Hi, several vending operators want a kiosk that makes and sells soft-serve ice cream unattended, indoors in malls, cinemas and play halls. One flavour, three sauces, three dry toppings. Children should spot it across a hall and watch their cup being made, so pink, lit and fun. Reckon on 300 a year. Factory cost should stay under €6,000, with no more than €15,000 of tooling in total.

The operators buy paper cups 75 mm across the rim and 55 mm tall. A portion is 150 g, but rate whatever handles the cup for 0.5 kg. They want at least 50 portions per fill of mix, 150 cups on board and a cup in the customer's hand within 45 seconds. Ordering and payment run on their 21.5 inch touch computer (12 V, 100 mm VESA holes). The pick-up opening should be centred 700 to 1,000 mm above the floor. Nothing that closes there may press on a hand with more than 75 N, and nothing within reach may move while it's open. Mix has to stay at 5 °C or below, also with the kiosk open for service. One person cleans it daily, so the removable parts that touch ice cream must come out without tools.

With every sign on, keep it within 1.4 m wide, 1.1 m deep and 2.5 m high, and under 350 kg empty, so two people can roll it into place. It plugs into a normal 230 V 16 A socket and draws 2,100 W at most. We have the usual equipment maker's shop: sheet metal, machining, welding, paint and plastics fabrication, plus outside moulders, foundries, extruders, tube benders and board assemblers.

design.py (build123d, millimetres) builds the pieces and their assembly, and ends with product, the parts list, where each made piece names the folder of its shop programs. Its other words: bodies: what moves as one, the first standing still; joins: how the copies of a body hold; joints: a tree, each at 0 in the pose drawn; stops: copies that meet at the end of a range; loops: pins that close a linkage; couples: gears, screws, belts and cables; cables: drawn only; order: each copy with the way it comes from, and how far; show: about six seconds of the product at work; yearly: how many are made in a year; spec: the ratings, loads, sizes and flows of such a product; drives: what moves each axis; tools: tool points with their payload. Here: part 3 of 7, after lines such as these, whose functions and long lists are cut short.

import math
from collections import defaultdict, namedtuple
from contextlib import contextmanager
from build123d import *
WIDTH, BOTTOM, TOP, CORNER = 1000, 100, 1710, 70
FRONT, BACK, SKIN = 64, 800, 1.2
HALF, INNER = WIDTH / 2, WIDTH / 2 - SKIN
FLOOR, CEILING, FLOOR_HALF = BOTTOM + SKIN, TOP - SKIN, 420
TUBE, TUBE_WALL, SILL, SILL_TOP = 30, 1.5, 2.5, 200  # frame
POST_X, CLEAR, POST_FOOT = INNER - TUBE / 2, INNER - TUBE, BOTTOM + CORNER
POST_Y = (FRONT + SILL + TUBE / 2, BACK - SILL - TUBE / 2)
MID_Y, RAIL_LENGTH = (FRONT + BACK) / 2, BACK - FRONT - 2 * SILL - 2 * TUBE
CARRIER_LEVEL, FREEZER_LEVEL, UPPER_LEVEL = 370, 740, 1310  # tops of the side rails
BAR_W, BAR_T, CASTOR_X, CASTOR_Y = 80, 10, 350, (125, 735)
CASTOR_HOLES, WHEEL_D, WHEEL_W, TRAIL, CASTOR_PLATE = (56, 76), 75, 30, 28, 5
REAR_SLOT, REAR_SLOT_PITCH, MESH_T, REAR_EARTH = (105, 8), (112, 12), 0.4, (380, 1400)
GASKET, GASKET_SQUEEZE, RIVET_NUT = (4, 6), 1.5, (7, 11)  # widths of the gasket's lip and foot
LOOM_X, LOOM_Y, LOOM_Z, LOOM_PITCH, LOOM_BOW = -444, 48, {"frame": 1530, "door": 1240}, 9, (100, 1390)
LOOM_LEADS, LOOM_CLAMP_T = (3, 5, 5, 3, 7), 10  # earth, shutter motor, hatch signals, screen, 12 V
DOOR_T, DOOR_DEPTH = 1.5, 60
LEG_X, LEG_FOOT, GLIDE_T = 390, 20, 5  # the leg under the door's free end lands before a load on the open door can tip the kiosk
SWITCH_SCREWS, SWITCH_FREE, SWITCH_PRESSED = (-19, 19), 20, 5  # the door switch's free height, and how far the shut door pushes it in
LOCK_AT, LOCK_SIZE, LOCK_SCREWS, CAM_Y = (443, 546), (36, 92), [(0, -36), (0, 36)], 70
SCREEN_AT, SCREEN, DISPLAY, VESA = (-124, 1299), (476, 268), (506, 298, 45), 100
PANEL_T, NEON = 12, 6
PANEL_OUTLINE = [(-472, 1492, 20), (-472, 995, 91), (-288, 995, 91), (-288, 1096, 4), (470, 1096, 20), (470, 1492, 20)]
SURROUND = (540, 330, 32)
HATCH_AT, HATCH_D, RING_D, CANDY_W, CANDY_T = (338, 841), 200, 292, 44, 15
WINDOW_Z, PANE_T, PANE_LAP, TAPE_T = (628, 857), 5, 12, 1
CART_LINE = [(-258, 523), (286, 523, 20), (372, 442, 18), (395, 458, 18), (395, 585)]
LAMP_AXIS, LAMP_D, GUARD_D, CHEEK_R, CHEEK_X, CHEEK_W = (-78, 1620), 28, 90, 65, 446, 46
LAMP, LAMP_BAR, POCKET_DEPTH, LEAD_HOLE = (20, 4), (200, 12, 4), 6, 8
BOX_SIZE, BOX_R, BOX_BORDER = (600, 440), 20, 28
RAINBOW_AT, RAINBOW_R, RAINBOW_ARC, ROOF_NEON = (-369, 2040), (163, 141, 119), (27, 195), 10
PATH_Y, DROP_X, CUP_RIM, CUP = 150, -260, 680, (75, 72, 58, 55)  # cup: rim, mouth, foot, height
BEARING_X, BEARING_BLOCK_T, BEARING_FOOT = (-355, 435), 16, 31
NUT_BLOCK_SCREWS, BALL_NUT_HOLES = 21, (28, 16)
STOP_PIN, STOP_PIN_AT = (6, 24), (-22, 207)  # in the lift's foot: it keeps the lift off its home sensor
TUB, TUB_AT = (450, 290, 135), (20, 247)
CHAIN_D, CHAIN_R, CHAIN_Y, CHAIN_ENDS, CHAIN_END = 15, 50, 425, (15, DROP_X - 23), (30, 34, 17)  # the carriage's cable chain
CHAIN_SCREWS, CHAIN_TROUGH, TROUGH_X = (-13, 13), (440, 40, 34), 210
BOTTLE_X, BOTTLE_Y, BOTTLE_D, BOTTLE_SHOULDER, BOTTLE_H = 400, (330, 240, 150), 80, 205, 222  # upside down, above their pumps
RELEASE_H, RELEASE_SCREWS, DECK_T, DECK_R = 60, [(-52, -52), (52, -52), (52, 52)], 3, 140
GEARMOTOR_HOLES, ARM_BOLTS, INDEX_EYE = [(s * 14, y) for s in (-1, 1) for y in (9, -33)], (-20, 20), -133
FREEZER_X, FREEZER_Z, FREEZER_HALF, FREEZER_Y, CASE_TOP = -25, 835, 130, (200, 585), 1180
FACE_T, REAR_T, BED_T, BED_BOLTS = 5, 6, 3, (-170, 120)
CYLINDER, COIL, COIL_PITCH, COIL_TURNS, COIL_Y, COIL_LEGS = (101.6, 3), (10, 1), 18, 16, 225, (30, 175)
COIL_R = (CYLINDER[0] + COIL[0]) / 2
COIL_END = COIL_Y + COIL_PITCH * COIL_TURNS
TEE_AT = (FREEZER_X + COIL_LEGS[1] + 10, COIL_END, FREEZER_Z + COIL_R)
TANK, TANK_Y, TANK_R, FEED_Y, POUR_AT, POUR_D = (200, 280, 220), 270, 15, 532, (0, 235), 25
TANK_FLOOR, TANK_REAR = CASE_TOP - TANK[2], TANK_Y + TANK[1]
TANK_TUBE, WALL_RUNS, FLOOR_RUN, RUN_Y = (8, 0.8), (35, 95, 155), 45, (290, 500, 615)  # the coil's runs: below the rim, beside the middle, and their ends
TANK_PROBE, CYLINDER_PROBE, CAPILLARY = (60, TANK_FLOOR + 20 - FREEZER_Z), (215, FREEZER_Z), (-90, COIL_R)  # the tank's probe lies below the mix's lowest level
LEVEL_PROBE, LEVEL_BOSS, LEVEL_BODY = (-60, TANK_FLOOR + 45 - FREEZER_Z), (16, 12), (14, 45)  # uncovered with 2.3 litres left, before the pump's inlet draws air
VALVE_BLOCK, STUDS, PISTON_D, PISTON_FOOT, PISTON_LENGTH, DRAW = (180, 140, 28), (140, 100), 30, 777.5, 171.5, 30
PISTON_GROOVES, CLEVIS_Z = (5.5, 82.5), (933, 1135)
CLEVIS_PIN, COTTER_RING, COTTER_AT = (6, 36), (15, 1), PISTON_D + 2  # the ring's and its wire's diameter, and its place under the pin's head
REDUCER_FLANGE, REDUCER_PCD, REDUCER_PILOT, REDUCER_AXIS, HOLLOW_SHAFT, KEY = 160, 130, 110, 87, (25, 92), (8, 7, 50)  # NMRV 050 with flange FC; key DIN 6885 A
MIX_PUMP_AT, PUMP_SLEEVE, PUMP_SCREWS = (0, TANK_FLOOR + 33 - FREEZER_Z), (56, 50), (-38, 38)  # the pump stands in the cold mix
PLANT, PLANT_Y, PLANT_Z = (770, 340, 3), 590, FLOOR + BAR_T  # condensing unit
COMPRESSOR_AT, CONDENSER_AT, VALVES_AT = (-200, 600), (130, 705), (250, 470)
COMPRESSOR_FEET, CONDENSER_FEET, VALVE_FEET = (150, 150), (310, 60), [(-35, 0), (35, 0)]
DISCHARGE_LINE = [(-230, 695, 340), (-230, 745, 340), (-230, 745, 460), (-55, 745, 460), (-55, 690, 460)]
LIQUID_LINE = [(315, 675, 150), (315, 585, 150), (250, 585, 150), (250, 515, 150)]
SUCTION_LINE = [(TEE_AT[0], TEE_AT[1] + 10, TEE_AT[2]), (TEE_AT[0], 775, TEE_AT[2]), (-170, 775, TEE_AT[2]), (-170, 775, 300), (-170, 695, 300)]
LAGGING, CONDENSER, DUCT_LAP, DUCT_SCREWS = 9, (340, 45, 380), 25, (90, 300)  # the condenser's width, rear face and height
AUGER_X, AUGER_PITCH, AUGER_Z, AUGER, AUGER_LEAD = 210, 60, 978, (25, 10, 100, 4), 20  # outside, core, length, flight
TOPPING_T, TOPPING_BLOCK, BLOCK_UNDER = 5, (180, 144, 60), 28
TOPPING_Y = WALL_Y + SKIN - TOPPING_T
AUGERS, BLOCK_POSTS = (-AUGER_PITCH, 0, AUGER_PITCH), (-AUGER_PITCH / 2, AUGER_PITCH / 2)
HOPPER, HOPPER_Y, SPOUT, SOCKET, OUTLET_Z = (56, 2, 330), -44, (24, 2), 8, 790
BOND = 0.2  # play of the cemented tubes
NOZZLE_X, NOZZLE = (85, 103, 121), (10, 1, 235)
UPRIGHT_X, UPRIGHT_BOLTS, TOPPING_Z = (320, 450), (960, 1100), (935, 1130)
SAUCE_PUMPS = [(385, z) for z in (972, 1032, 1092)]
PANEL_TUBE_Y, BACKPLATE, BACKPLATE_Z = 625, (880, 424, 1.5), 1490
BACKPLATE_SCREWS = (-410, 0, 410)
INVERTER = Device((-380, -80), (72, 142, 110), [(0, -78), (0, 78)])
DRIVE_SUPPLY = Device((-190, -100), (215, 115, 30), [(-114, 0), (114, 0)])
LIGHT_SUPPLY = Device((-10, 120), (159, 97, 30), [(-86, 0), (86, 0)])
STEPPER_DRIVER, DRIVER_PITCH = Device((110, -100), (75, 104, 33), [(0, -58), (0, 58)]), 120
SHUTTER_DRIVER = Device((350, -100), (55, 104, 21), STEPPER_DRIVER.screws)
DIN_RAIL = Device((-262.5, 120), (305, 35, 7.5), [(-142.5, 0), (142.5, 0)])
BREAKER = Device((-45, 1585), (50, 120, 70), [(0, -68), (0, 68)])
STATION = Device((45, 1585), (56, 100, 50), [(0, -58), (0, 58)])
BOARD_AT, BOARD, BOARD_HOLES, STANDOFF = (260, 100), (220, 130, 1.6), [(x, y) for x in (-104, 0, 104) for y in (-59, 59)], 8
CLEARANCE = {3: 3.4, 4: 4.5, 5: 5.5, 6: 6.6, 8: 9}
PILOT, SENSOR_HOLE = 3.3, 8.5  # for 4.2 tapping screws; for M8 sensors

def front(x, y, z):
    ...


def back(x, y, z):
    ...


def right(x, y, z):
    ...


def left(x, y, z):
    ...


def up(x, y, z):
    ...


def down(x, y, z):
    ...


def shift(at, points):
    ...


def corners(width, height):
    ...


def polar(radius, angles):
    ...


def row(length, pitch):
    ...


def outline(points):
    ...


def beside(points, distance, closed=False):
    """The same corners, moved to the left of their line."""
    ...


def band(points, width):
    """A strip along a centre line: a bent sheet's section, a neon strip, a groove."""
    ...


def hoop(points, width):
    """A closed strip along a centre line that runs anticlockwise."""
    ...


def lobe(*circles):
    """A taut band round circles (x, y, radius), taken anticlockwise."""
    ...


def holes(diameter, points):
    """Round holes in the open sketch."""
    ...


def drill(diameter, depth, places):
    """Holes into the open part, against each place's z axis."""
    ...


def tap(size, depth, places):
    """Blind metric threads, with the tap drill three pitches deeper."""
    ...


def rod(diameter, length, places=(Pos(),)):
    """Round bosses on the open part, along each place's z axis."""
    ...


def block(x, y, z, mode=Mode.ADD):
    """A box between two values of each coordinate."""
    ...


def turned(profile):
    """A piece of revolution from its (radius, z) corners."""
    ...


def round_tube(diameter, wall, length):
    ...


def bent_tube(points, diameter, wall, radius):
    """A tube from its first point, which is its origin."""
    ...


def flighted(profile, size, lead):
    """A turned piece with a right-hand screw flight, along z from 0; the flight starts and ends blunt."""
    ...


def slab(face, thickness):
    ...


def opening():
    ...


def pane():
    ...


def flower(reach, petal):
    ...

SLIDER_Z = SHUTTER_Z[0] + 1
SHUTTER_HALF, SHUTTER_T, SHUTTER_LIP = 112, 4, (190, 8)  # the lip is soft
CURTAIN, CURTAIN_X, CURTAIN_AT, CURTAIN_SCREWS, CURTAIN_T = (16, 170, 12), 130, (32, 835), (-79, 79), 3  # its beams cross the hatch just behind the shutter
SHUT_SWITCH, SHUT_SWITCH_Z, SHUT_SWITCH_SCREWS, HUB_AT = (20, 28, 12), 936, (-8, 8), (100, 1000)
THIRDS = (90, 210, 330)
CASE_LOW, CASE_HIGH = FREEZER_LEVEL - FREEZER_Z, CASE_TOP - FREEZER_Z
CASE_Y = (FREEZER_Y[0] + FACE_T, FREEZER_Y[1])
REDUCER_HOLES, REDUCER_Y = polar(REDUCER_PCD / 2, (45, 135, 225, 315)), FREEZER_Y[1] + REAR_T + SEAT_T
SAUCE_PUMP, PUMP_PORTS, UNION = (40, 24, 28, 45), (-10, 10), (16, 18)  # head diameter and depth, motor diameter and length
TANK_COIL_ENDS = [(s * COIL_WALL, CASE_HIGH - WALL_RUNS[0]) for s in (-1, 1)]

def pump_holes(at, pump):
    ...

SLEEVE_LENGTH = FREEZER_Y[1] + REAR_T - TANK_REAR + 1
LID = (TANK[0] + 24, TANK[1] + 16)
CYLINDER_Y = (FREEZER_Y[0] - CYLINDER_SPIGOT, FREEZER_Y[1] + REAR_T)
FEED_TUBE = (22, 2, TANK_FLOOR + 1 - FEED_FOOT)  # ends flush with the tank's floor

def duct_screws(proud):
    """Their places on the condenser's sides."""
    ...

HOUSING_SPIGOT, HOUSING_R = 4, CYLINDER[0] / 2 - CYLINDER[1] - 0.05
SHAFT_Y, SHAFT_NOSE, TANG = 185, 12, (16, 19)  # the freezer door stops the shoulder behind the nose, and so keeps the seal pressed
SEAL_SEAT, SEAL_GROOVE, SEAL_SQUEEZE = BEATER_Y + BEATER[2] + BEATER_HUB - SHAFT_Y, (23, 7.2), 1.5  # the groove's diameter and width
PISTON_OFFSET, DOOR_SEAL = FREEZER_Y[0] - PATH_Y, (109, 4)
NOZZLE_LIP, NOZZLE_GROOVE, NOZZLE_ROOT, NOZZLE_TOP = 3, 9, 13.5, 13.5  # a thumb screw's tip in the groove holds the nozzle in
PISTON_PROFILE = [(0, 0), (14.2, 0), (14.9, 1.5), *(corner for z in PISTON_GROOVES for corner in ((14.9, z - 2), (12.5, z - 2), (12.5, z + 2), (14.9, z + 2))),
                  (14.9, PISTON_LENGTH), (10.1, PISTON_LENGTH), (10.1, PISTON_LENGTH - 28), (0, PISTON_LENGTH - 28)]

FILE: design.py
def make_draw_piston():
    with BuildPart() as part:
        add(turned(PISTON_PROFILE))
        drill(6.2, PISTON_D, [right(PISTON_D / 2, 0, CLEVIS_Z[0] - PISTON_FOOT)])
    return part.part


NOZZLE_PROFILE = [(11.5, 0), (19, 0), (19, NOZZLE_LIP), (14.95, NOZZLE_LIP), (14.95, NOZZLE_GROOVE - 2.3), (NOZZLE_ROOT, NOZZLE_GROOVE - 2.3), (NOZZLE_ROOT, NOZZLE_GROOVE + 2.3),
                  (14.95, NOZZLE_GROOVE + 2.3), (14.95, NOZZLE_TOP - 0.5), (14.45, NOZZLE_TOP), (6, NOZZLE_TOP), (6, NOZZLE_TOP - 2), (11.5, NOZZLE_TOP - 2)]
STAR = [p for a in range(0, 360, 60) for p in polar(10.5, [a]) + polar(6.5, [a + 30])]


def make_star_nozzle():  # the piston sweeps down to its thin star plate
    with BuildPart() as part:
        add(turned(NOZZLE_PROFILE))
        extrude(outline(STAR), NOZZLE_TOP, mode=Mode.SUBTRACT)
    return part.part


def make_actuator_lug():
    with BuildPart() as part:
        with BuildSketch():
            add(outline([(-12, -12, 11), (PISTON_OFFSET, -12), (PISTON_OFFSET, 35), (-12, 12, 11)]))
            holes(6.2, [(0, 0)])
        extrude(amount=5)
    return part.part


# ==== Toppings and sauces
def make_topping_plate():
    motor_screws = [p for x in AUGERS for p in shift((AUGER_X + x, AUGER_Z), GEARMOTOR_HOLES)]
    with BuildPart() as part:
        with BuildSketch():
            add(outline([(115, TOPPING_Z[0], 5), (CLEAR - 3, TOPPING_Z[0], 5), (CLEAR - 3, TOPPING_Z[1], 5), (295, TOPPING_Z[1], 5), (260, 1020, 20), (115, 1020, 5)]))
            holes(CLEARANCE[6], [(x, z) for x in UPRIGHT_X for z in UPRIGHT_BOLTS] + [(AUGER_X + x, AUGER_Z) for x in BLOCK_POSTS])
            holes(10, [(AUGER_X + x, AUGER_Z) for x in AUGERS])
            for at in SAUCE_PUMPS:
                pump_holes(at, SAUCE_PUMP)
        extrude(amount=TOPPING_T)
        with Locations(*(up(x, z, TOPPING_T) for x, z in motor_screws)):
            CounterSinkHole(CLEARANCE[4] / 2, 4.6, counter_sink_angle=90)
    return part.part


def make_topping_block():
    width, length, height = TOPPING_BLOCK
    top, outlet, ear = height - BLOCK_UNDER, PATH_Y - TOPPING_Y, NOZZLE_X[0] - AUGER_X - 10
    with BuildPart() as part:
        with BuildSketch(Plane.XY.offset(-BLOCK_UNDER)):
            add(outline([(ear, -length, 6), (width / 2, -length, 6), (width / 2, 0), (-width / 2, 0), (-width / 2, outlet + 14, 9), (ear, outlet + 14, 6)]))
            holes(NOZZLE[0] + BOND, [(x - AUGER_X, outlet) for x in NOZZLE_X])
        extrude(amount=height)
        drill(AUGER[0] + 1, 139, [back(x, 0, 0) for x in AUGERS])
        drill(12.5, length, [back(x, 0, 0) for x in BLOCK_POSTS])
        drill(HOPPER[0] + BOND, SOCKET, [up(x, HOPPER_Y, top) for x in AUGERS])
        drill(24, top, [up(x, HOPPER_Y, top) for x in AUGERS])
        drill(SPOUT[0] + BOND, SOCKET, [down(x, outlet, -BLOCK_UNDER) for x in AUGERS])
        drill(SPOUT[0] - 2 * SPOUT[1], BLOCK_UNDER, [down(x, outlet, -BLOCK_UNDER) for x in AUGERS])
    return part.part


AUGER_HUB, AUGER_END = 118, 136
AUGER_PROFILE = [(0, 0), (AUGER[0] / 2, 0), (AUGER[0] / 2, AUGER[2]), (4.75, AUGER[2]), (4.75, AUGER_HUB), (AUGER[0] / 2, AUGER_HUB), (AUGER[0] / 2, AUGER_END),
                 (4.025, AUGER_END), (4.025, AUGER_END - 15), (0, AUGER_END - 15)]


def make_auger():
    with BuildPart() as part:
        add(flighted(AUGER_PROFILE, AUGER, AUGER_LEAD))
        drill(4, AUGER[0] / 2 - 1, [back(0, AUGER[0] / 2, AUGER_END - 7)])
    return part.part


def make_block_post():
    length = TOPPING_BLOCK[1] - 1
    with BuildPart() as part:
        rod(12, length)
        tap(6, 16, [down(0, 0, 0), up(0, 0, length)])
    return part.part


def make_hopper():
    return round_tube(*HOPPER)


HOPPER_CAP_PROFILE = [(0, -8), (25, -8), (25.8, -7), (25.8, 0), (29, 0), (29, 4), (28, 5), (0, 5)]


def make_hopper_cap():
    return turned(HOPPER_CAP_PROFILE)


def make_spout():
    return round_tube(*SPOUT, AUGER_Z - BLOCK_UNDER + SOCKET - OUTLET_Z)


def make_sauce_nozzle():
    return round_tube(*NOZZLE)


# ==== Electrical panel
STEPPER_DRIVERS = [STEPPER_DRIVER._replace(at=(STEPPER_DRIVER.at[0] + k * DRIVER_PITCH, STEPPER_DRIVER.at[1])) for k in range(2)]
DEVICES = [INVERTER, DRIVE_SUPPLY, LIGHT_SUPPLY, DIN_RAIL, *STEPPER_DRIVERS, SHUTTER_DRIVER]
BACKPLATE_FIXINGS = [(x, z - BACKPLATE_Z) for x in BACKPLATE_SCREWS for z in (UPPER_LEVEL - TUBE / 2, CEILING - TUBE / 2)]
EARTH_STUD = (-270, 40)


def make_backplate():
    with BuildPart() as part:
        with BuildSketch():
            RectangleRounded(*BACKPLATE[:2], 5)
            holes(CLEARANCE[4], BACKPLATE_FIXINGS)
            holes(PILOT, [p for device in DEVICES for p in shift(device.at, device.screws)])
            holes(4.2, shift(BOARD_AT, BOARD_HOLES))
            holes(5, [EARTH_STUD])
        extrude(amount=BACKPLATE[2])
    return part.part


def make_controller_board():
    with BuildPart() as part:
        with BuildSketch():
            Rectangle(*BOARD[:2])
            holes(3.2, BOARD_HOLES)
        extrude(amount=BOARD[2])
    return part.part


# ==== Standard parts
def headed(size, length, head, height, key=0, crown=0):
    """A screw whose head bears on z = 0."""
    with BuildPart() as part:
        add(turned([(0, -length), (size * 0.38, -length), (size / 2, size * 0.12 - length), (size / 2, 0), (head / 2, 0), (head / 2, height, crown or height / 10), (0, height)]))
        with BuildSketch(Plane.XY.offset(height)):
            if key:
                RegularPolygon(key / 2, 6, major_radius=False)
            else:
                Rectangle(head / 2, size / 5)
                Rectangle(size / 5, head / 2)
        extrude(amount=-height / 2, mode=Mode.SUBTRACT)
    return part.part


def make_cap_screw(size, length):  # ISO 4762
    return headed(size, length, {3: 5.5, 4: 7, 5: 8.5, 6: 10}[size], size, key={3: 2.5, 4: 3, 5: 4, 6: 5}[size])


def make_pan_screw(size, length):  # ISO 7045, and tapping screws
    head, height = {3: (5.6, 2.4), 4: (8, 3.1), 4.2: (8, 3.4), 5: (9.5, 3.7)}[size]
    return headed(size, length, head, height, crown=height * 0.6)


def make_countersunk_screw(size, length):  # ISO 10642
    with BuildPart() as part:
        add(turned([(0, -length), (size / 2, -length), (size / 2, -0.62 * size), (1.12 * size, 0), (0, 0)]))
        with BuildSketch():
            RegularPolygon(0.31 * size, 6, major_radius=False)
        extrude(amount=-0.4 * size, mode=Mode.SUBTRACT)
    return part.part


def make_set_screw(size, length):  # ISO 4026
    with BuildPart() as part:
        rod(size, length, [down(0, 0, 0)])
        with BuildSketch():
            RegularPolygon(size / 4, 6, major_radius=False)
        extrude(amount=-length / 2, mode=Mode.SUBTRACT)
    return part.part


ACROSS_FLATS = {4: 7, 5: 8, 6: 10, 8: 13}


def make_hex_bolt(size, length):  # ISO 4017
    with BuildPart() as part:
        with BuildSketch():
            RegularPolygon(ACROSS_FLATS[size] / 2, 6, major_radius=False)
        extrude(amount={6: 4, 8: 5.3}[size])
        rod(size, length, [down(0, 0, 0)])
    return part.part


def make_nut(size, height):  # ISO 4032, 4035 and 10511
    with BuildPart() as part:
        with BuildSketch():
            RegularPolygon(ACROSS_FLATS[size] / 2, 6, major_radius=False)
            Circle(size / 2, mode=Mode.SUBTRACT)
        extrude(amount=height)
    return part.part


def make_clevis_pin():  # ISO 2341 B
    d, length = CLEVIS_PIN
    with BuildPart() as part:
        add(turned([(0, -length), (d / 2 - 1, -length), (d / 2, 1.7 - length), (d / 2, 0), (5, 0), (5, 2), (0, 2)]))
        drill(1.6, d, [right(d / 2, 0, -COTTER_AT)])
    return part.part


def make_thumb_screw():  # DIN 464 M4 x 12
    return turned([(0, -12), (2, -12), (2, 0), (4, 0), (4, 6), (8, 6), (8, 9.5, 0.5), (0, 9.5)])


def make_key():  # DIN 6885 A
    width, height, length = KEY
    return slab(lobe((0, (width - length) / 2, width / 2), (0, (length - width) / 2, width / 2)), height)


def make_pin(diameter, length):
    return turned([(0, 0), (diameter / 2, 0), (diameter / 2, length), (0, length)])


def make_stop_pin():  # ISO 2338
    radius, length = STOP_PIN[0] / 2 + 0.01, STOP_PIN[1]
    return turned([(0, 0), (radius - 0.3, 0), (radius, 1.2), (radius, length - 1.2), (radius - 0.3, length), (0, length)])


def make_o_ring(bore, cord):
    with BuildPart() as part:
        Torus((bore + cord) / 2, cord / 2)
    return part.part


def make_ring(bore, outside, width):
    return round_tube(outside, (outside - bore) / 2, width)


# ==== Bought units
def make_castor_plate():
    with BuildPart() as part:
        with BuildSketch():
            RectangleRounded(CASTOR_HOLES[0] + 22, CASTOR_HOLES[1] + 22, 8)
            holes(CLEARANCE[8], corners(*CASTOR_HOLES))
        extrude(amount=-CASTOR_PLATE)
        rod(60, 12, [down(0, 0, 0)])
        rod(14, 18, [down(0, 0, 0)])
        rod(24, 3, [down(0, 0, -18)])
    return part.part


AXLE_DROP = BOTTOM - WHEEL_D / 2


def make_castor_fork():
    with BuildPart() as part:
        extrude(Plane.YZ * outline([(-28, -12.1), (28, -12.1), (TRAIL + 14, -AXLE_DROP - 12, 11), (TRAIL - 10, -AXLE_DROP - 12, 11), (-28, -26)]), WHEEL_W / 2 + 5, both=True)
        block((-WHEEL_W / 2 - 1, WHEEL_W / 2 + 1), (-50, 60), (-BOTTOM, -17.9), Mode.SUBTRACT)
        extrude(Plane.YZ * outline([(20, -13), (55, -15), (76, -28), (74, -31), (54, -18), (20, -17)]), 12, both=True)
        drill(14.1, 6, [up(0, 0, -12)])
        rod(10, WHEEL_W + 16, [right(-WHEEL_W / 2 - 8, TRAIL, -AXLE_DROP)])
    return part.part


def make_castor_wheel():
    half = WHEEL_W / 2
    return turned([(5.05, -half - 0.8), (10, -half - 0.8), (12, -half), (WHEEL_D / 2, -half, 6), (WHEEL_D / 2, half, 6), (12, half), (10, half + 0.8), (5.05, half + 0.8)])


def make_lock_body():
    with BuildPart() as part:
        with BuildSketch():
            RectangleRounded(*LOCK_SIZE, 4)
        extrude(amount=14)
        chamfer(part.faces().sort_by(Axis.Z)[-1].edges(), 2)
        rod(24, CAM_Y - 8, [down(0, 0, 0)])
        drill(14.1, CAM_Y + 6, [up(0, 0, 14)])
        drill(4, 9, [down(x, y, 0) for x, y in LOCK_SCREWS])
    return part.part


def make_lock_handle():
    with BuildPart() as part:
        with BuildSketch(Plane.XY.offset(14.1)):
            with Locations((0, -10)):
                RectangleRounded(24, 56, 5)
        extrude(amount=9)
        rod(18, 11, [up(0, 0, 14.1)])
        block((-1, 1), (-4, 4), (20, 26), Mode.SUBTRACT)
        rod(14, CAM_Y + 14.1, [up(0, 0, -CAM_Y)])
        rod(20, 7.9, [up(0, 0, -CAM_Y)])
        block((-4, 4), (-4, 4), (-CAM_Y - 2.9, -CAM_Y))
        drill(5, 10, [down(0, 0, -CAM_Y - 2.9)])
    return part.part


def make_touchscreen():
    with BuildPart() as part:
        block((-DISPLAY[0] / 2, DISPLAY[0] / 2), (-DISPLAY[1] / 2, DISPLAY[1] / 2), (-25, 0))
        block((-150, 150), (-100, 100), (-DISPLAY[2], -25))
        drill(4, 8, [down(x, y, -DISPLAY[2]) for x, y in corners(VESA, VESA)])
    return part.part


LAMP_LENGTH = 2 * (CHEEK_X - 10.5)


def make_tube_lamp():
    return make_pin(LAMP_D, LAMP_LENGTH)


def make_lamp_module():
    return make_pin(*LAMP)


def make_lamp_bar():
    with BuildPart() as part:
        Box(*LAMP_BAR, align=(Align.CENTER, Align.CENTER, Align.MIN))
    return part.part


def make_lollipop_ring_tape():
    return round_tube(RING_D - CANDY_W + 8, 8, 3)


def make_lollipop_bar_tape():
    return slab(outline([(0, -4), (460, -4), (460, 4), (0, 4)]), 3)


def make_panel_neon():
    return slab(hoop(beside(PANEL_OUTLINE, -NEON / 2, True), NEON), PANEL_T)


def rounded_hoop(width, height, radius, strip):
    return hoop([(x * (width + strip) / 2, y * (height + strip) / 2, radius + strip / 2) for x, y in ((-1, -1), (1, -1), (1, 1), (-1, 1))], strip)


def make_surround_neon():
    return slab(rounded_hoop(*SURROUND, NEON), PANEL_T)


def make_cart_neon():
    return slab(band(CART_LINE, ROOF_NEON), 12)


def make_light_box_neon():  # a soft strip, laid round the box and cut to length; its butt joint is not drawn
    return slab(rounded_hoop(*BOX_SIZE, BOX_R, NEON), 14)


def rainbow_arc(radius):
    with BuildPart() as part:
        with BuildSketch(Plane.XZ.rotated((0, 0, RAINBOW_ARC[0]))):
            with Locations((radius, 6)):
                Rectangle(12, 12)
        revolve(axis=Axis.Z, revolution_arc=RAINBOW_ARC[1] - RAINBOW_ARC[0])
    return part.part


def neon_figure(rim, bars):
    with BuildPart() as part:
        with BuildSketch():
            add(hoop(rim, ROOF_NEON))
            for bar in bars:
                add(band(bar, ROOF_NEON))
        extrude(amount=12)
    return part.part


def make_sundae_neon():
    rim = [(-278, 45, 10), (-150, 45, 10), (-128, 140, 30), (-135, 222, 8), (-100, 258, 12), (-120, 274, 10), (-162, 238, 12), (-280, 250, 50), (-290, 135, 30)]
    return neon_figure(rim, [[(-288, 136), (-235, 136, 12), (-212, 122, 12), (-190, 136, 12), (-130, 136)], [(-282, 86), (-141, 86)]])


def make_cone_neon():
    return neon_figure([(-14, 8, 8), (112, 160, 30), (90, 258, 50), (-5, 258, 50), (-30, 170, 30)], [[(-28, 166), (35, 140, 30), (100, 150)]])


def make_lolly_neon():
    rim = [(262, 22, 10), (322, 50, 10), (292, 135, 30), (292, 205, 35), (232, 228, 8), (220, 256, 8), (190, 215, 20), (168, 140, 25), (212, 100, 20)]
    return neon_figure(rim, [[(178, 140), (288, 188)], [(211, 100), (293, 135)]])


def make_side_cone_neon():
    return slab(band([(-56, 215), (-46, -215, 10), (46, -215, 10), (56, 215)], 8), 12)


def make_sundae_cup_neon():
    return slab(band([(-85, 190), (-60, -195, 10), (60, -195, 10), (68, -10)], 8), 12)


def guide_rail(size, screw, bore, sunk):
    length, width, height, pitch = size
    with BuildPart() as part:
        block((-length / 2, length / 2), (-width / 2, width / 2), (0, height))
        for side in (-1, 1):
            block((-length / 2, length / 2), sorted((side * width / 2, side * (width / 2 - 1))), (0.55 * height, 0.75 * height), Mode.SUBTRACT)
        drill(CLEARANCE[screw], height, [up(x, 0, height) for x in row(length, pitch)])
        drill(bore, sunk, [up(x, 0, height) for x in row(length, pitch)])
    return part.part


def guide_block(rail, length, width, height, screw, square, depth):
    with BuildPart() as part:
        block((-length / 2, length / 2), (-width / 2, width / 2), (rail[2] / 3, height))
        block((-length / 2, length / 2), (-rail[1] / 2 - 0.03, rail[1] / 2 + 0.03), (0, rail[2] + 0.03), Mode.SUBTRACT)
        for side in (-1, 1):
            block((-length / 2, length / 2), sorted((side * (rail[1] / 2 + 1), side * (rail[1] / 2 - 0.9))), (0.55 * rail[2] + 0.03, 0.75 * rail[2] - 0.03))
        drill(screw, depth, [up(x, y, height) for x, y in corners(square, square)])
    return part.part


def make_ball_screw():
    span = BEARING_X[1] - BEARING_X[0]
    return turned([(0, -31), (3.5, -31), (4, -30.5), (4, 0), (6, 0), (6, span), (4, span), (4, span + 7.5), (3.5, span + 8), (0, span + 8)])

def make_ball_nut():
    with BuildPart() as part:
        with BuildSketch():
            Circle(21)
            Rectangle(42, 30, mode=Mode.INTERSECT)
            holes(CLEARANCE[4], corners(*BALL_NUT_HOLES))
        extrude(amount=8)
        rod(24, 32, [down(0, 0, 0)])
        drill(12.1, 40, [up(0, 0, 8)])
    return part.part


COUPLING_SCREWS = (7, 20)


def make_coupling():
    with BuildPart() as part:
        add(turned([(3.19, 0), (10, 0), (10, 25), (4.015, 25), (4.015, 13), (3.19, 13)]))
        drill(4, 9, [back(0, 10, z) for z in COUPLING_SCREWS])
    return part.part


def stator(size, shaft, flange):
    square, length, bolts, pilot = size
    with BuildPart() as part:
        with BuildSketch():
            Rectangle(square, square)
            if flange:
                holes(17, corners(square - 4, square - 4))
        extrude(amount=-length)
        if flange:
            block((-square / 2, square / 2), (-square / 2, square / 2), (-flange, 0))
        rod(pilot, 1.6)
        drill(flange or 3, flange or 4.5, [up(x, y, 0) for x, y in corners(bolts, bolts)])
        drill(shaft + 0.1, 8, [up(0, 0, 1.6)])
        drill(0.55 * square + 0.4, length - 12, [up(0, 0, -6)])
    return part.part


def rotor(size, shaft, reach):
    return turned([(0, 6.1 - size[1]), (0.275 * size[0], 6.1 - size[1]), (0.275 * size[0], -6.1), (shaft / 2, -6.1), (shaft / 2, reach), (0, reach)])


def make_lead_nut():
    with BuildPart() as part:
        add(turned([(4.05, -11), (5.1, -11), (5.1, 0), (11, 0), (11, 3.5), (4.05, 3.5)]))
        drill(3.5, 3.5, [up(x, 0, 3.5) for x in (-8, 8)])
    return part.part


def make_gearmotor():
    with BuildPart() as part:
        with BuildSketch():
            with Locations((0, -9)):
                RectangleRounded(40, 58, 4)
        extrude(amount=-36)
        rod(31, 57, [front(0, -38, -18)])
        drill(4, 9, [up(x, y, 0) for x, y in GEARMOTOR_HOLES])
        drill(8.1, 14, [up(0, 0, 0)])
        drill(24.4, 10.2, [up(0, 0, -13.9)])
    return part.part


def make_gearmotor_shaft():
    with BuildPart() as part:
        add(turned([(0, -24), (12, -24), (12, -14), (4, -14), (4, 20), (0, 20)]))
        block((-4, 4), (3.5, 4), (7, 20), Mode.SUBTRACT)
    return part.part


def make_cup_release():
    with BuildPart() as part:
        with BuildSketch():
            add(outline([(-125, -55, 4), (-65, -55), (-65, -65, 4), (65, -65, 4), (65, 65, 4), (-20, 65), (-70, 15), (-125, 15, 4)]))
            holes(CUP[0] + 5, [(0, 0)])
        extrude(amount=RELEASE_H)
        drill(110.4, 20.2, [up(0, 0, 40.1)])
        drill(4, 9, [down(x, y, 0) for x, y in RELEASE_SCREWS])
    return part.part


def make_release_ring():
    with BuildPart() as part:
        add(round_tube(110, 14, 20))
        rod(18, 4, [up(x, y, 0) for x, y in polar(45.2, range(0, 360, 72))])
    return part.part


def cup_profile(count):
    rim, mouth, foot, height = (size / 2 for size in CUP)
    top = 7 * (count - 1)
    rims = [corner for k in range(count) for corner in ((mouth, 7 * k - 3), (rim, 7 * k - 3), (rim, 7 * k), (mouth, 7 * k))]
    return [(0, 5 - 2 * height), (foot - 0.5, 5 - 2 * height), (foot - 0.5, -2 * height), (foot, -2 * height), *rims[:-1], (mouth - 0.5, top), (foot, top + 5.5 - 2 * height), (0, top + 5.5 - 2 * height)]


def make_beater_drive():
    axis, pilot = REDUCER_AXIS, REDUCER_PILOT / 2 + 0.02
    with BuildPart() as part:
        add(turned([(pilot, 0), (REDUCER_FLANGE / 2, 0), (REDUCER_FLANGE / 2, 10), (42, 10), (42, axis - 40), (25, axis - 40), (25, 5), (pilot, 5)]))
        with BuildSketch(Plane.XY.offset(axis - 40)):
            with Locations((-12, 0)):
                RectangleRounded(144, 120, 14)
        extrude(amount=80)
        rod(60, 20, [front(-50, -60, axis)])
        rod(120, 12, [front(-50, -75, axis)])
        rod(136, 235, [front(-50, -87, axis)])
        rod(156, 60, [front(-50, -265, axis)])
        with BuildSketch(Plane((-50, -105, axis), z_dir=(0, -1, 0))):
            with PolarLocations(70, 20):
                Rectangle(16, 4)
        extrude(amount=160)
        block((-160, -115), (-200, -115), (axis - 35, axis + 35))
        drill(40.1, 80, [up(0, 0, axis + 40)])
        drill(9.5, 10, [up(x, y, 10) for x, y in REDUCER_HOLES])
    return part.part


def make_drive_socket():  # the reducer's hollow shaft
    bore, length = HOLLOW_SHAFT
    start = REDUCER_AXIS - length / 2
    with BuildPart() as part:
        rod(40, length, [up(0, 0, start)])
        drill(bore + 0.02, length, [down(0, 0, start)])
        block((-KEY[0] / 2 - 0.02, KEY[0] / 2 + 0.02), (0, bore / 2 + 3.3), (start, start + length), Mode.SUBTRACT)
    return part.part


def make_shaft_seal():  # stretched into the shaft's groove, it comes out with it; its bell is drawn into the seal housing's face
    bore, bell = SEAL_GROOVE[0] / 2 - 0.2, CYLINDER_Y[1] - HOUSING_SPIGOT + SEAL_SQUEEZE - SHAFT_Y - SEAL_SEAT
    return turned([(bore, 0), (17, 0), (17, 5), (23, bell), (20, bell), (15, 7), (bore, 7)])


PUMP_GROOVE, PUMP_GEAR, PUMP_HEAD_R = SLEEVE_LENGTH - 5, 20, PUMP_SLEEVE[1] / 2 - 0.1
BAYONET_SEAT, BAYONET_COLLAR, BAYONET_FLAT = 14, (15, 5), 10  # the pressure tube's collar turns in under a lip of the pump's head


def make_mix_pump():  # its outlet and valves, and the head's own bayonet, are not drawn
    head, tube, root = PUMP_HEAD_R, CYLINDER_Y[1] - FEED_Y, 22.6
    with BuildPart() as part:
        add(turned([(0, -84), (21, -84), (21, -4), (30, -4), (30, 0), (head, 0), (head, PUMP_GROOVE - 2), (root, PUMP_GROOVE - 2), (root, PUMP_GROOVE + 2), (head, PUMP_GROOVE + 2),
                    (head, tube + 15, 2), (0, tube + 15)]))
        with BuildSketch():
            SlotCenterToCenter(PUMP_SCREWS[1] - PUMP_SCREWS[0], 14)
            holes(CLEARANCE[4], [(x, 0) for x in PUMP_SCREWS])
        extrude(amount=-4)
        block((-head, head), (BAYONET_SEAT, head + 1), (tube - BAYONET_FLAT - 1, tube + 16), Mode.SUBTRACT)
        block((-head, head), (BAYONET_SEAT, BAYONET_SEAT + BAYONET_COLLAR[1] + 0.1), (tube - BAYONET_COLLAR[0] - 0.5, tube), Mode.SUBTRACT)
        drill(17.9, PUMP_SLEEVE[1], [back(0, PUMP_SLEEVE[1] / 2, tube)])
        drill(9, tube + 15 - PUMP_GEAR, [up(-14.5, -6, tube + 15)])  # inlet
        drill(26.2, 12.2, [up(0, 0, PUMP_GEAR + 12.1)])
        drill(6.05, 30.1, [up(0, 0, PUMP_GEAR)])
    return part.part


def make_mix_pump_rotor():
    return turned([(0, PUMP_GEAR - 30), (3, PUMP_GEAR - 30), (3, PUMP_GEAR), (13, PUMP_GEAR), (13, PUMP_GEAR + 12), (0, PUMP_GEAR + 12)])


PRESSURE_TUBE_Z, TUBE_GROOVE = TANK_FLOOR - 35, 20


def make_pressure_tube():  # a quarter turn brings its collar's flat to the lip, and it lifts out
    top, seat = CASE_TOP - 8 - PRESSURE_TUBE_Z, FREEZER_Z + MIX_PUMP_AT[1] + BAYONET_SEAT - PRESSURE_TUBE_Z
    rim, thick = BAYONET_COLLAR
    with BuildPart() as part:
        add(turned([(5.25, 0), (8.2, 0), (8.9, 1.5), (8.9, TUBE_GROOVE - 1.4), (7.55, TUBE_GROOVE - 1.4), (7.55, TUBE_GROOVE + 1.4), (8.9, TUBE_GROOVE + 1.4), (8.9, seat), (rim, seat),
                    (rim, seat + thick), (8.9, seat + thick), (8.9, top - 15), (14, top - 15), (14, top, 3), (0, top), (0, 75), (5.25, 75)]))
        block((BAYONET_FLAT, rim + 1), (-rim, rim), (seat, seat + thick), Mode.SUBTRACT)
    return part.part


def make_level_probe():
    (body, length), boss = LEVEL_BODY, LEVEL_BOSS[1]
    return turned([(0, -40), (2, -40), (2, -boss), (4, -boss), (4, 0), (body / 2, 0), (body / 2, length), (0, length)])


def make_lid_pad():
    return slab(outline([(s * (LID[0] / 2 - 2), t * LID[1] / 2) for s, t in ((-1, -1), (1, -1), (1, 1), (-1, 1))]), 20)


def make_pour_plug():
    return turned([(0, -1.5), (POUR_D / 2 + 0.4, -1.5), (POUR_D / 2 + 0.4, 0), (POUR_D / 2 + 2, 0), (POUR_D / 2 + 2, 1.5), (0, 1.5)])


def make_suction_lagging():
    (x0, y0, z0), (x1, y1, z1) = SUCTION_LINE[0], SUCTION_LINE[-1]
    return Pos(0, 11, 0) * bent_tube([(x0, y0 + 11, z0), *SUCTION_LINE[1:-1], (x1, y1 + 11, z1)], 10.1 + 2 * LAGGING, LAGGING, 25)


def make_tee_lagging():
    case = FREEZER_X + FREEZER_HALF - TEE_AT[0]
    with BuildPart() as part:
        block((case, 14), (-14, 20.5), (-14, 14))
        block((-8, 8), (-8, 8), (-8, 8), Mode.SUBTRACT)
        drill(COIL[0] + 0.1, -case, [left(case, 0, 0)])
        drill(14, 20.5, [left(-20.5, 0, 0), back(0, 20.5, 0)])
        drill(9, 14, [up(0, 0, 14)])
    return part.part


def make_valve_actuator():
    with BuildPart() as part:
        rod(36, 130, [down(0, 0, -15)])
        rod(36, 100, [down(-40, 0, -15)])
        with BuildSketch(Plane.XY.offset(-15)):
            with Locations((-20, 0)):
                SlotCenterToCenter(40, 42)
        extrude(amount=-30)
        block((-6, 6), (-10, 10), (-15, 10))
        drill(6.2, 12, [right(6, 0, 0)])
        drill(20.1, 110, [down(0, 0, -145)])
    return part.part


def make_actuator_rod():
    with BuildPart() as part:
        rod(20, CLEVIS_Z[1] - 35 - DRAW - CLEVIS_Z[0] + 11, [up(0, 0, -11)])
        drill(6.2, 20, [right(10, 0, 0)])
    return part.part


def star_grip(diameter, height):
    with BuildPart() as part:
        rod(diameter / 2, height)
        with BuildSketch(Plane.XY.offset(height / 2)):
            add(flower(0.33 * diameter, 0.17 * diameter))
        extrude(amount=height / 2)
    return part.part


def make_hand_nut():
    with BuildPart() as part:
        add(star_grip(40, 26))
        drill(8, 20, [down(0, 0, 0)])
    return part.part


def make_block_knob():
    with BuildPart() as part:
        add(star_grip(40, 22))
        rod(6, 14, [down(0, 0, 0)])
    return part.part


def pump_case(size):
    head, depth, motor, length = size
    with BuildPart() as part:
        with BuildSketch():
            SlotCenterToCenter(head + 12, 12)
            holes(CLEARANCE[4], [(-head / 2 - 6, 0), (head / 2 + 6, 0)])
        extrude(amount=3)
        rod(head, depth)
        rod(motor, length, [down(0, 0, 0)])
        rod(*UNION, [up(x, 0, depth) for x in PUMP_PORTS])  # a barb and its clamp nut
        drill(head - 8, depth - 7.8, [up(0, 0, depth - 3.9)])
        drill(8, UNION[1] + 4, [up(x, 0, depth + UNION[1]) for x in PUMP_PORTS])
        rod(5, 10, [up(0, 0, 3.9)])
    return part.part


def pump_rotor(size):
    head, depth = size[:2]
    with BuildPart() as part:
        rod(head - 8.4, 2, [up(0, 0, 4)])
        rod(head / 5, depth - 8, [up(x, y, 4) for x, y in [(0, 0)] + polar(head / 4, THIRDS)])
        drill(5.05, 10, [down(0, 0, 4)])
    return part.part


def on_plant(point, at):
    return (point[0] - at[0], point[1] - at[1], point[2] - PLANT_Z - PLANT[2])


def socket(line, end, at, diameter, reach):
    """A brazing socket on the open part, round the last 10 mm of a line."""
    tip, toward = Vector(on_plant(line[end], at)), (Vector(line[1 if end == 0 else -2]) - Vector(line[end])).normalized()
    mouth = Plane(tip + toward * 10, z_dir=toward).location
    rod(diameter + 4, reach, [mouth * Pos(0, 0, -reach)])
    drill(diameter + 0.1, 10, [mouth])
    drill(diameter - 2, reach - 2, [mouth])


def make_compressor():
    with BuildPart() as part:
        add(turned([(0, 22), (90, 22, 40), (90, 140), (94, 140), (94, 150), (90, 150), (90, 280, 55), (0, 280)]))
        with BuildSketch(Plane.XY.offset(20)):
            RectangleRounded(COMPRESSOR_FEET[0] + 32, COMPRESSOR_FEET[1] + 32, 16)
        extrude(amount=4)
        rod(28, 20, [up(x, y, 0) for x, y in corners(*COMPRESSOR_FEET)])
        drill(6, 12, [down(x, y, 0) for x, y in corners(*COMPRESSOR_FEET)])
        block((-130, -80), (-35, 35), (70, 135))
        socket(DISCHARGE_LINE, 0, COMPRESSOR_AT, 8, 35)
        socket(SUCTION_LINE, -1, COMPRESSOR_AT, 10, 35)
    return part.part


FAN_Z = 192


def make_condenser():
    with BuildPart() as part:
        block((-CONDENSER[0] / 2, CONDENSER[0] / 2), (-105, CONDENSER[1]), (0, CONDENSER[2]))
        drill(4, 10, duct_screws(0))
        with BuildSketch(Plane.XZ.offset(-45)):
            with Locations((0, FAN_Z)), GridLocations(12, 0, 26, 1):
                Rectangle(9, 340)
        extrude(amount=95, mode=Mode.SUBTRACT)
        drill(310, 60, [front(0, -105, FAN_Z)])
        block((-165, 165), (-110, -105), (FAN_Z - 8, FAN_Z + 8))
        block((-8, 8), (-110, -105), (FAN_Z - 165, FAN_Z + 165))
        with BuildSketch(Plane.XZ.offset(105)):
            with Locations((0, FAN_Z)):
                for radius in range(158, 50, -13):
                    Circle(radius)
                    Circle(radius - 4, mode=Mode.SUBTRACT)
        extrude(amount=3)
        rod(90, 60, [front(0, -105, FAN_Z)])
        drill(10.1, 40, [back(0, -105, FAN_Z)])
        block((-195, -170), (-45, -25), (335, 357))
        block((170, 195), (-25, -5), (25, 47))
        socket(DISCHARGE_LINE, -1, CONDENSER_AT, 8, 30)
        socket(LIQUID_LINE, 0, CONDENSER_AT, 8, 30)
        drill(6, 12, [down(x, y, 0) for x, y in corners(*CONDENSER_FEET)])
    return part.part


def make_fan():  # blows through the fins and out at the rear
    with BuildPart() as part:
        rod(10, 39.9, [down(0, 0, 0.1)])
        rod(70, 38, [up(0, 0, 0.1)])
        for angle in range(0, 360, 72):
            blade = Rot(0, 0, angle) * Pos(0, 0, 19) * Rot(-18, 0, 0) * outline([(30, -12), (140, -48, 18), (140, 48, 18), (30, 12)])
            extrude(blade, 1, both=True)
    return part.part


def make_valve_set():
    with BuildPart() as part:
        block((-50, 50), (-45, -10), (0, 50))
        block((-45, 45), (-10, 10), (0, 14))
        rod(40, 45, [back(0, -10, 36)])
        rod(30, 42, [up(x, -28, 50) for x in (-30, 30)])
        rod(18, 30, [up(0, -28, 50)])
        socket(LIQUID_LINE, -1, VALVES_AT, 8, 25)
        drill(6, 12, [down(x, y, 0) for x, y in VALVE_FEET])
    return part.part


def make_suction_tee():
    leg = left(0, 0, 0)
    with BuildPart() as part:
        Box(16, 16, 16)
        rod(14, 20, [leg, back(0, 0, 0)])
        rod(9, 18)
        drill(10.1, 10.1, [leg * Pos(0, 0, 20), back(0, 20, 0)])
        drill(7, 22, [leg * Pos(0, 0, 20), back(0, 20, 0)])
        drill(6.1, 16, [up(0, 0, 18)])
    return part.part


def make_foam():  # its hollows round the tank and the coils are plain
    half, top, tube = FREEZER_HALF - SKIN, CASE_HIGH, TANK_TUBE[0]
    behind = lambda spots: [back(x, CASE_Y[1], z) for x, z in spots]
    with BuildPart() as part:
        block((-half, half), CASE_Y, (CASE_LOW + BED_T, top))
        block((-TANK[0] / 2 - tube, TANK[0] / 2 + tube), (TANK_Y, TANK_REAR), (top - TANK[2] - tube, top), Mode.SUBTRACT)
        drill(2 * COIL_R + COIL[0] + 0.5, CASE_Y[1], behind([(0, 0)]))
        drill(FEED_TUBE[0] + 0.2, top, [up(0, FEED_Y, top)])
        drill(16, 6, [front(x, CASE_Y[0], z) for x, z in corners(*STUDS)])
        drill(9, 60, behind([TANK_PROBE, *TANK_COIL_ENDS]))
        drill(PUMP_SLEEVE[0] + 0.2, 60, behind([MIX_PUMP_AT]))
        drill(LEVEL_BOSS[0] + 0.2, 60, behind([LEVEL_PROBE]))
        drill(16, half + 1, [right(half, COIL_END, COIL_R)])
        drill(6.1, half + 1, [left(-half, CYLINDER_PROBE[0], 0)])
        drill(9, CASE_Y[1] - COIL_Y, behind([CAPILLARY]))
        block((CAPILLARY[0] - 6, 0), (COIL_Y - 8, COIL_Y + 14), (COIL_R - 6, COIL_R + 6), Mode.SUBTRACT)
    return part.part


def make_sensor():
    with BuildPart() as part:
        rod(8, 45, [down(0, 0, 0)])
    return part.part


def make_door_switch():  # it trips in the first 2 mm of its 8 mm of travel
    with BuildPart() as part:
        block((-8, 8), (-25, 25), (0, 4))
        block((-8, 8), (-14, 14), (0, 11))
        drill(CLEARANCE[4], 4, [up(0, y, 4) for y in SWITCH_SCREWS])
        rod(8, SWITCH_FREE - SWITCH_PRESSED)
    return part.part


def switch_bar(size, screws):
    width, length, depth = size
    with BuildPart() as part:
        with BuildSketch():
            RectangleRounded(width, length, 1)
            holes(CLEARANCE[3], [(0, y) for y in screws])
        extrude(amount=depth)
    return part.part


def make_light_curtain():
    with BuildPart() as part:
        add(switch_bar(CURTAIN, CURTAIN_SCREWS))
        drill(4, 0.5, [up(0, y, CURTAIN[2]) for y in row(150, 10)])
    return part.part


def make_shutter_switch():  # the shut shutter's slider pushes its plunger in by 2 mm
    with BuildPart() as part:
        add(switch_bar(SHUT_SWITCH, SHUT_SWITCH_SCREWS))
        rod(5, SLIDER_Z - SHUT_SWITCH_Z - SHUT_SWITCH[1] / 2, [back(0, SHUT_SWITCH[1] / 2, SHUT_SWITCH[2] / 2)])
    return part.part


def make_shutter_lip():
    length, height = SHUTTER_LIP
    with BuildPart() as part:
        extrude(Plane.YZ * outline([(0, 0), (0, -height, 1.9), (SHUTTER_T, -height, 1.9), (SHUTTER_T, 0)]), length / 2, both=True)
    return part.part


def make_window_tape():
    return slab(pane() - opening(), TAPE_T)


def make_door_gasket():  # its lip is drawn into the door's rim
    lip, foot = GASKET
    rim = [(-HALF, BOTTOM, CORNER), (HALF, BOTTOM, CORNER), (HALF, TOP), (-HALF, TOP)]
    arch = [(INNER, SILL_TOP), (INNER, CEILING), (-INNER, CEILING), (-INNER, SILL_TOP)]
    with BuildPart() as part:
        extrude(Plane.XZ.offset(-FRONT) * hoop(beside(rim, lip / 2, True), lip), FRONT - DOOR_DEPTH + GASKET_SQUEEZE, dir=(0, -1, 0))
        extrude(Plane.XZ.offset(-FRONT) * band(beside(arch, foot / 2), foot), SILL, dir=(0, 1, 0))
    return part.part


def vent_mesh(size, pitch, count):
    """Insect mesh over a field of slots; only every eighth wire is drawn, one way"""
    width, height = (s + p * (n - 1) + lap for s, p, n, lap in zip(size, pitch, count, (8, 3)))
    with BuildPart() as part:
        with BuildSketch():
            Rectangle(width, height)
            with GridLocations(10, 0, int(width / 10), 1):
                Rectangle(9, height - 3, mode=Mode.SUBTRACT)
        extrude(amount=MESH_T)
    return part.part


def make_sauce_bottle():
    side, neck = BOTTLE_D / 2, BOTTLE_SHOULDER
    return turned([(0, 0), (side, 0, 6), (side, neck - 20, 15), (22, neck - 4), (22, neck), (16, neck), (16, BOTTLE_H), (5, BOTTLE_H), (5, neck - 4), (20, neck - 5), (side - 1, neck - 21, 14), (side - 1, 1, 5), (0, 1)])


def make_hose_union():
    tube = NOZZLE[0] / 2
    return turned([(tube, -12), (UNION[0] / 2, -12), (UNION[0] / 2, UNION[1]), (tube - 1, UNION[1]), (tube - 1, 0), (tube, 0)])


def make_waste_tub():
    length, width, height = TUB
    with BuildPart() as part:
        for wall, mode in ((0, Mode.ADD), (2, Mode.SUBTRACT)):
            with BuildSketch(Plane.XY.offset(height)):
                RectangleRounded(length - 2 * wall, width - 2 * wall, 25 - wall)
            extrude(amount=wall - height, taper=3, mode=mode)
    return part.part


def device(size, screws):
    """A cased unit with a lug for each screw and a row of slots in its face."""
    width, height, depth = size
    with BuildPart() as part:
        with BuildSketch():
            RectangleRounded(width, height, 2)
        extrude(amount=depth)
        with BuildSketch():
            with Locations(*screws):
                RectangleRounded(16, 16, 3)
            holes(CLEARANCE[4], screws)
        extrude(amount=2)
        with BuildSketch(Plane.XY.offset(depth)):
            with GridLocations(8, 0, int(width / 12), 1):
                Rectangle(3, height / 2)
        extrude(amount=-2, mode=Mode.SUBTRACT)
    return part.part


def enclosure(unit):
    with BuildPart() as part:
        with BuildSketch():
            RectangleRounded(*unit.size[:2], 4)
        extrude(amount=unit.size[2])
        with BuildSketch():
            with Locations(*unit.screws):
                RectangleRounded(16, 18, 3)
            holes(CLEARANCE[4], unit.screws)
        extrude(amount=2)
    return part.part


def make_breaker():
    depth = BREAKER.size[2]
    with BuildPart() as part:
        add(enclosure(BREAKER))
        block((-18, 18), (-22, 22), (depth, depth + 4))
        block((-16, 16), (-2, 6), (depth, depth + 12))
    return part.part


def make_service_station():  # stop button above, wash key below
    depth = STATION.size[2]
    with BuildPart() as part:
        add(enclosure(STATION))
        add(Pos(0, 22, depth) * turned([(0, 0), (11, 0), (11, 14), (20, 14), (20, 24, 6), (0, 24)]))
        rod(28, 12, [up(0, -25, depth)])
        block((-1, 1), (-30, -20), (depth + 6, depth + 12), Mode.SUBTRACT)
    return part.part


def make_din_rail():
    length, width, height = DIN_RAIL.size
    hat = [(-width / 2, height - 0.5), (-13, height - 0.5), (-13, 0.5), (13, 0.5), (13, height - 0.5), (width / 2, height - 0.5)]
    with BuildPart() as part:
        extrude(Plane.YZ * band(hat, 1), length / 2, both=True)
        drill(CLEARANCE[4], 1, [up(x, y, 1) for x, y in DIN_RAIL.screws])
    return part.part


def rail_device(width, height, depth):
    """A unit that clips over a 35 mm DIN rail."""
    with BuildPart() as part:
        block((-width / 2, width / 2), (-height / 2, height / 2), (4, depth - 18))
        block((-width / 2, width / 2), (-22, 22), (depth - 18, depth))
        block((-width / 2, width / 2), (-17.5, 17.5), (6.5, 7.5), Mode.SUBTRACT)
        block((-width / 2, width / 2), (-16.9, 16.9), (4, 6.5), Mode.SUBTRACT)
    return part.part


def make_terminal_strip():
    with BuildPart() as part:
        block((-45, 45), (-12, 12), (0, 22))
        drill(4, 6, [up(x, 0, 22) for x in row(84, 7)])
    return part.part


def make_loom_clamp():
    half = POST_X - TUBE / 2 + LOOM_X
    with BuildPart() as part:
        with BuildSketch():
            add(outline([(-half, -8, 4), (half, -8, 4), (half, LOOM_Y - DOOR_T), (-half, LOOM_Y - DOOR_T)]))
            for lead, x in zip(LOOM_LEADS, row(len(LOOM_LEADS) * LOOM_PITCH, LOOM_PITCH)):
                holes(lead + 0.1, [(x, 0)])
        extrude(amount=LOOM_CLAMP_T)
    return part.part


def make_lead_bush(hole, length):
    bore, ribs, flange = hole / 2 - 0.9, hole / 2 + 0.03, hole / 2 + 1
    return turned([(bore, -length), (ribs, -length), (ribs, 0), (flange, 0), (flange, 1), (bore, 1)])


def make_chain_end():
    length, width, height = CHAIN_END
    with BuildPart() as part:
        block((-length / 2, length / 2), (-width / 2, width / 2), (0, 2))
        block((-length / 2, length / 2), (-height / 2, height / 2), (0, height))
        drill(CHAIN_D + 0.2, length, [right(length / 2, 0, height / 2)])
        drill(CLEARANCE[4], 2, [up(0, y, 2) for y in CHAIN_SCREWS])
    return part.part


def make_grommet():
    return turned([(7, -2), (11, -2), (11, 0), (10, 0), (10, SKIN), (13, SKIN), (13, SKIN + 2), (7, SKIN + 2)])


def make_cord_gland():
    return turned([(5, -10), (10, -10), (10, 0), (13.5, 0), (13.5, 5), (12, 5), (12, 22, 5), (5, 22)])


def make_gland_nut():
    with BuildPart() as part:
        with BuildSketch():
            RegularPolygon(13, 6, major_radius=False)
            Circle(10, mode=Mode.SUBTRACT)
        extrude(amount=6)
    return part.part


def make_leg_glide():
    plug = TUBE - 2 * TUBE_WALL + 0.04
    with BuildPart() as part:
        with BuildSketch():
            RectangleRounded(plug, plug, TUBE_WALL)
        extrude(amount=15)
        with BuildSketch():
            RectangleRounded(TUBE, TUBE, 2 * TUBE_WALL)
        extrude(amount=-GLIDE_T)
    return part.part


def make_mains_plug():
    with BuildPart() as part:
        with BuildSketch():
            add(lobe((0, 0, 8), (35, -10, 8), (35, 10, 8)))
        extrude(amount=24)
        rod(4.8, 22, [right(40, y, 12) for y in (-9.5, 9.5)])
    return part.part


# ==== Assembly: each copy's place, body and joins, in the order in which they go together
PLACES, BODIES, JOINS, ORDER = defaultdict(list), defaultdict(list, frame=[]), [], []
benches = [("frame", ORDER)]
PLUS_X, MINUS_X, REAR, FORE, ABOVE, BELOW = (1, 0, 0), (-1, 0, 0), (0, 1, 0), (0, -1, 0), (0, 0, 1), (0, 0, -1)


def enter(name, place, body):
    PLACES[name].append(place)
    copy = f"{name}-{len(PLACES[name])}"
    BODIES[body or benches[-1][0]].append(copy)
    return copy


def step(copies, way, travel, **more):
    if isinstance(way, list):
        benches[-1][1].append({"put": copies, "path": way, **more})
    else:
        benches[-1][1].append({"put": copies, "from": [round(v, 4) for v in way], "travel": travel, **more})


def join(copies, **kinds):
    """A name joins every copy to it, a tuple to each of its names, a list copy by copy."""
    for kind, others in kinds.items():
        for k, copy in enumerate(copies):
            for other in [others] if isinstance(others, str) else [others[k]] if isinstance(others, list) else others:
                JOINS.append([copy, other, kind])


def fit(name, *places, body=None, way=None, travel=None, **joins):
    """One step: copies of a piece, which come along their own z axis unless a way is given."""
    copies = [enter(name, place, body) for place in places]
    step(copies, way or tuple(Plane(places[0]).z_dir), travel or 60)
    join(copies, **joins)
    return copies


def fit_unit(place, parts, way=None, travel=None, **joins):
    """One step: the parts of a bought unit as (name, body) or (name, body, offset); the joins hold the first."""
    copies = [enter(name, place * (offset[0] if offset else Pos()), body) for name, body, *offset in parts]
    step(copies, way or tuple(Plane(place).z_dir), travel or 60)
    join(copies[:1], **joins)
    return copies


def bolt(screw, nut, grip, *places, screw_way=None, nut_way=None):
    fit(screw, *places, way=screw_way, travel=grip + 25)
    fit(nut, *(place * down(0, 0, -grip) for place in places), way=nut_way, travel=20)


def fit_sensor(name, place, behind, grip):
    """The place is the sensor's face; the plate's near side lies behind it by so much."""
    fit(name, place, way=tuple(-Plane(place).z_dir))
    fit("Sensor nut", place * up(0, 0, -behind), travel=behind + 2)
    fit("Sensor nut", place * down(0, 0, -behind - grip), travel=45)


@contextmanager
def group(name, way, travel=None, body=None, **more):
    """What is built aside and then goes in as one."""
    benches.append((body or benches[-1][0], []))
    yield
    steps = benches.pop()[1]
    benches[-1][1].append({"group": name, "steps": steps})
    step(["@" + name], way, travel or 60, **more)


def sign_lamps(sign, place, host, depth):
    """Sticks a sign's lamps to its host, that far along the place's z axis."""
    if sign.lamps:
        fit("Lamp module", *(place * Pos(x, y, depth) for x, y in sign.lamps), way=tuple(Plane(place).z_dir * (-1 if depth == POCKET_DEPTH - LAMP[1] else 1)), glue=host)
    if sign.bars:
        fit("Lamp bar", *(place * Pos(x, y, depth) * Rot(0, 0, a) for x, y, a in sign.bars), way=tuple(Plane(place).z_dir * (-1 if depth == POCKET_DEPTH - LAMP[1] else 1)), glue=host)


def fit_sign(name, sign, place, screw, grip):
    with group(name.lower(), tuple(Plane(place).z_dir)):
        sign_lamps(sign, place, fit(name, place)[0], POCKET_DEPTH - LAMP[1])
    if screw:
        fit(screw, *(place * down(x, y, -grip) for x, y in sign.screws))


# ---- Frame and skin, MIG welded and then powder coated
SIDES = (-1, 1)
fit("Floor pan", up(0, MID_Y, BOTTOM))
bars = fit("Base bar", *(up(s * CASTOR_X, MID_Y, FLOOR + BAR_T / 2) for s in SIDES), weld="Floor pan-1")
fit("Front sill", front(0, FRONT + SILL, 0), weld=(*bars, "Floor pan-1"))
fit("Rear sill", front(0, BACK, 0), way=REAR, weld=(*bars, "Floor pan-1"))
front_posts = fit("Front post", *(up(s * POST_X, POST_Y[0], (POST_FOOT + CEILING) / 2) for s in SIDES), weld="Front sill-1")
rear_posts = fit("Rear post", *(up(s * POST_X, POST_Y[1], (POST_FOOT + CEILING) / 2) for s in SIDES), weld="Rear sill-1")
for y, posts, way in ((POST_Y[0], front_posts, REAR), (POST_Y[1], rear_posts, FORE)):
    fit("Cross tube", *(right(0, y, z - TUBE / 2) for z in (SILL_TOP, CEILING)), way=way, weld=tuple(posts))
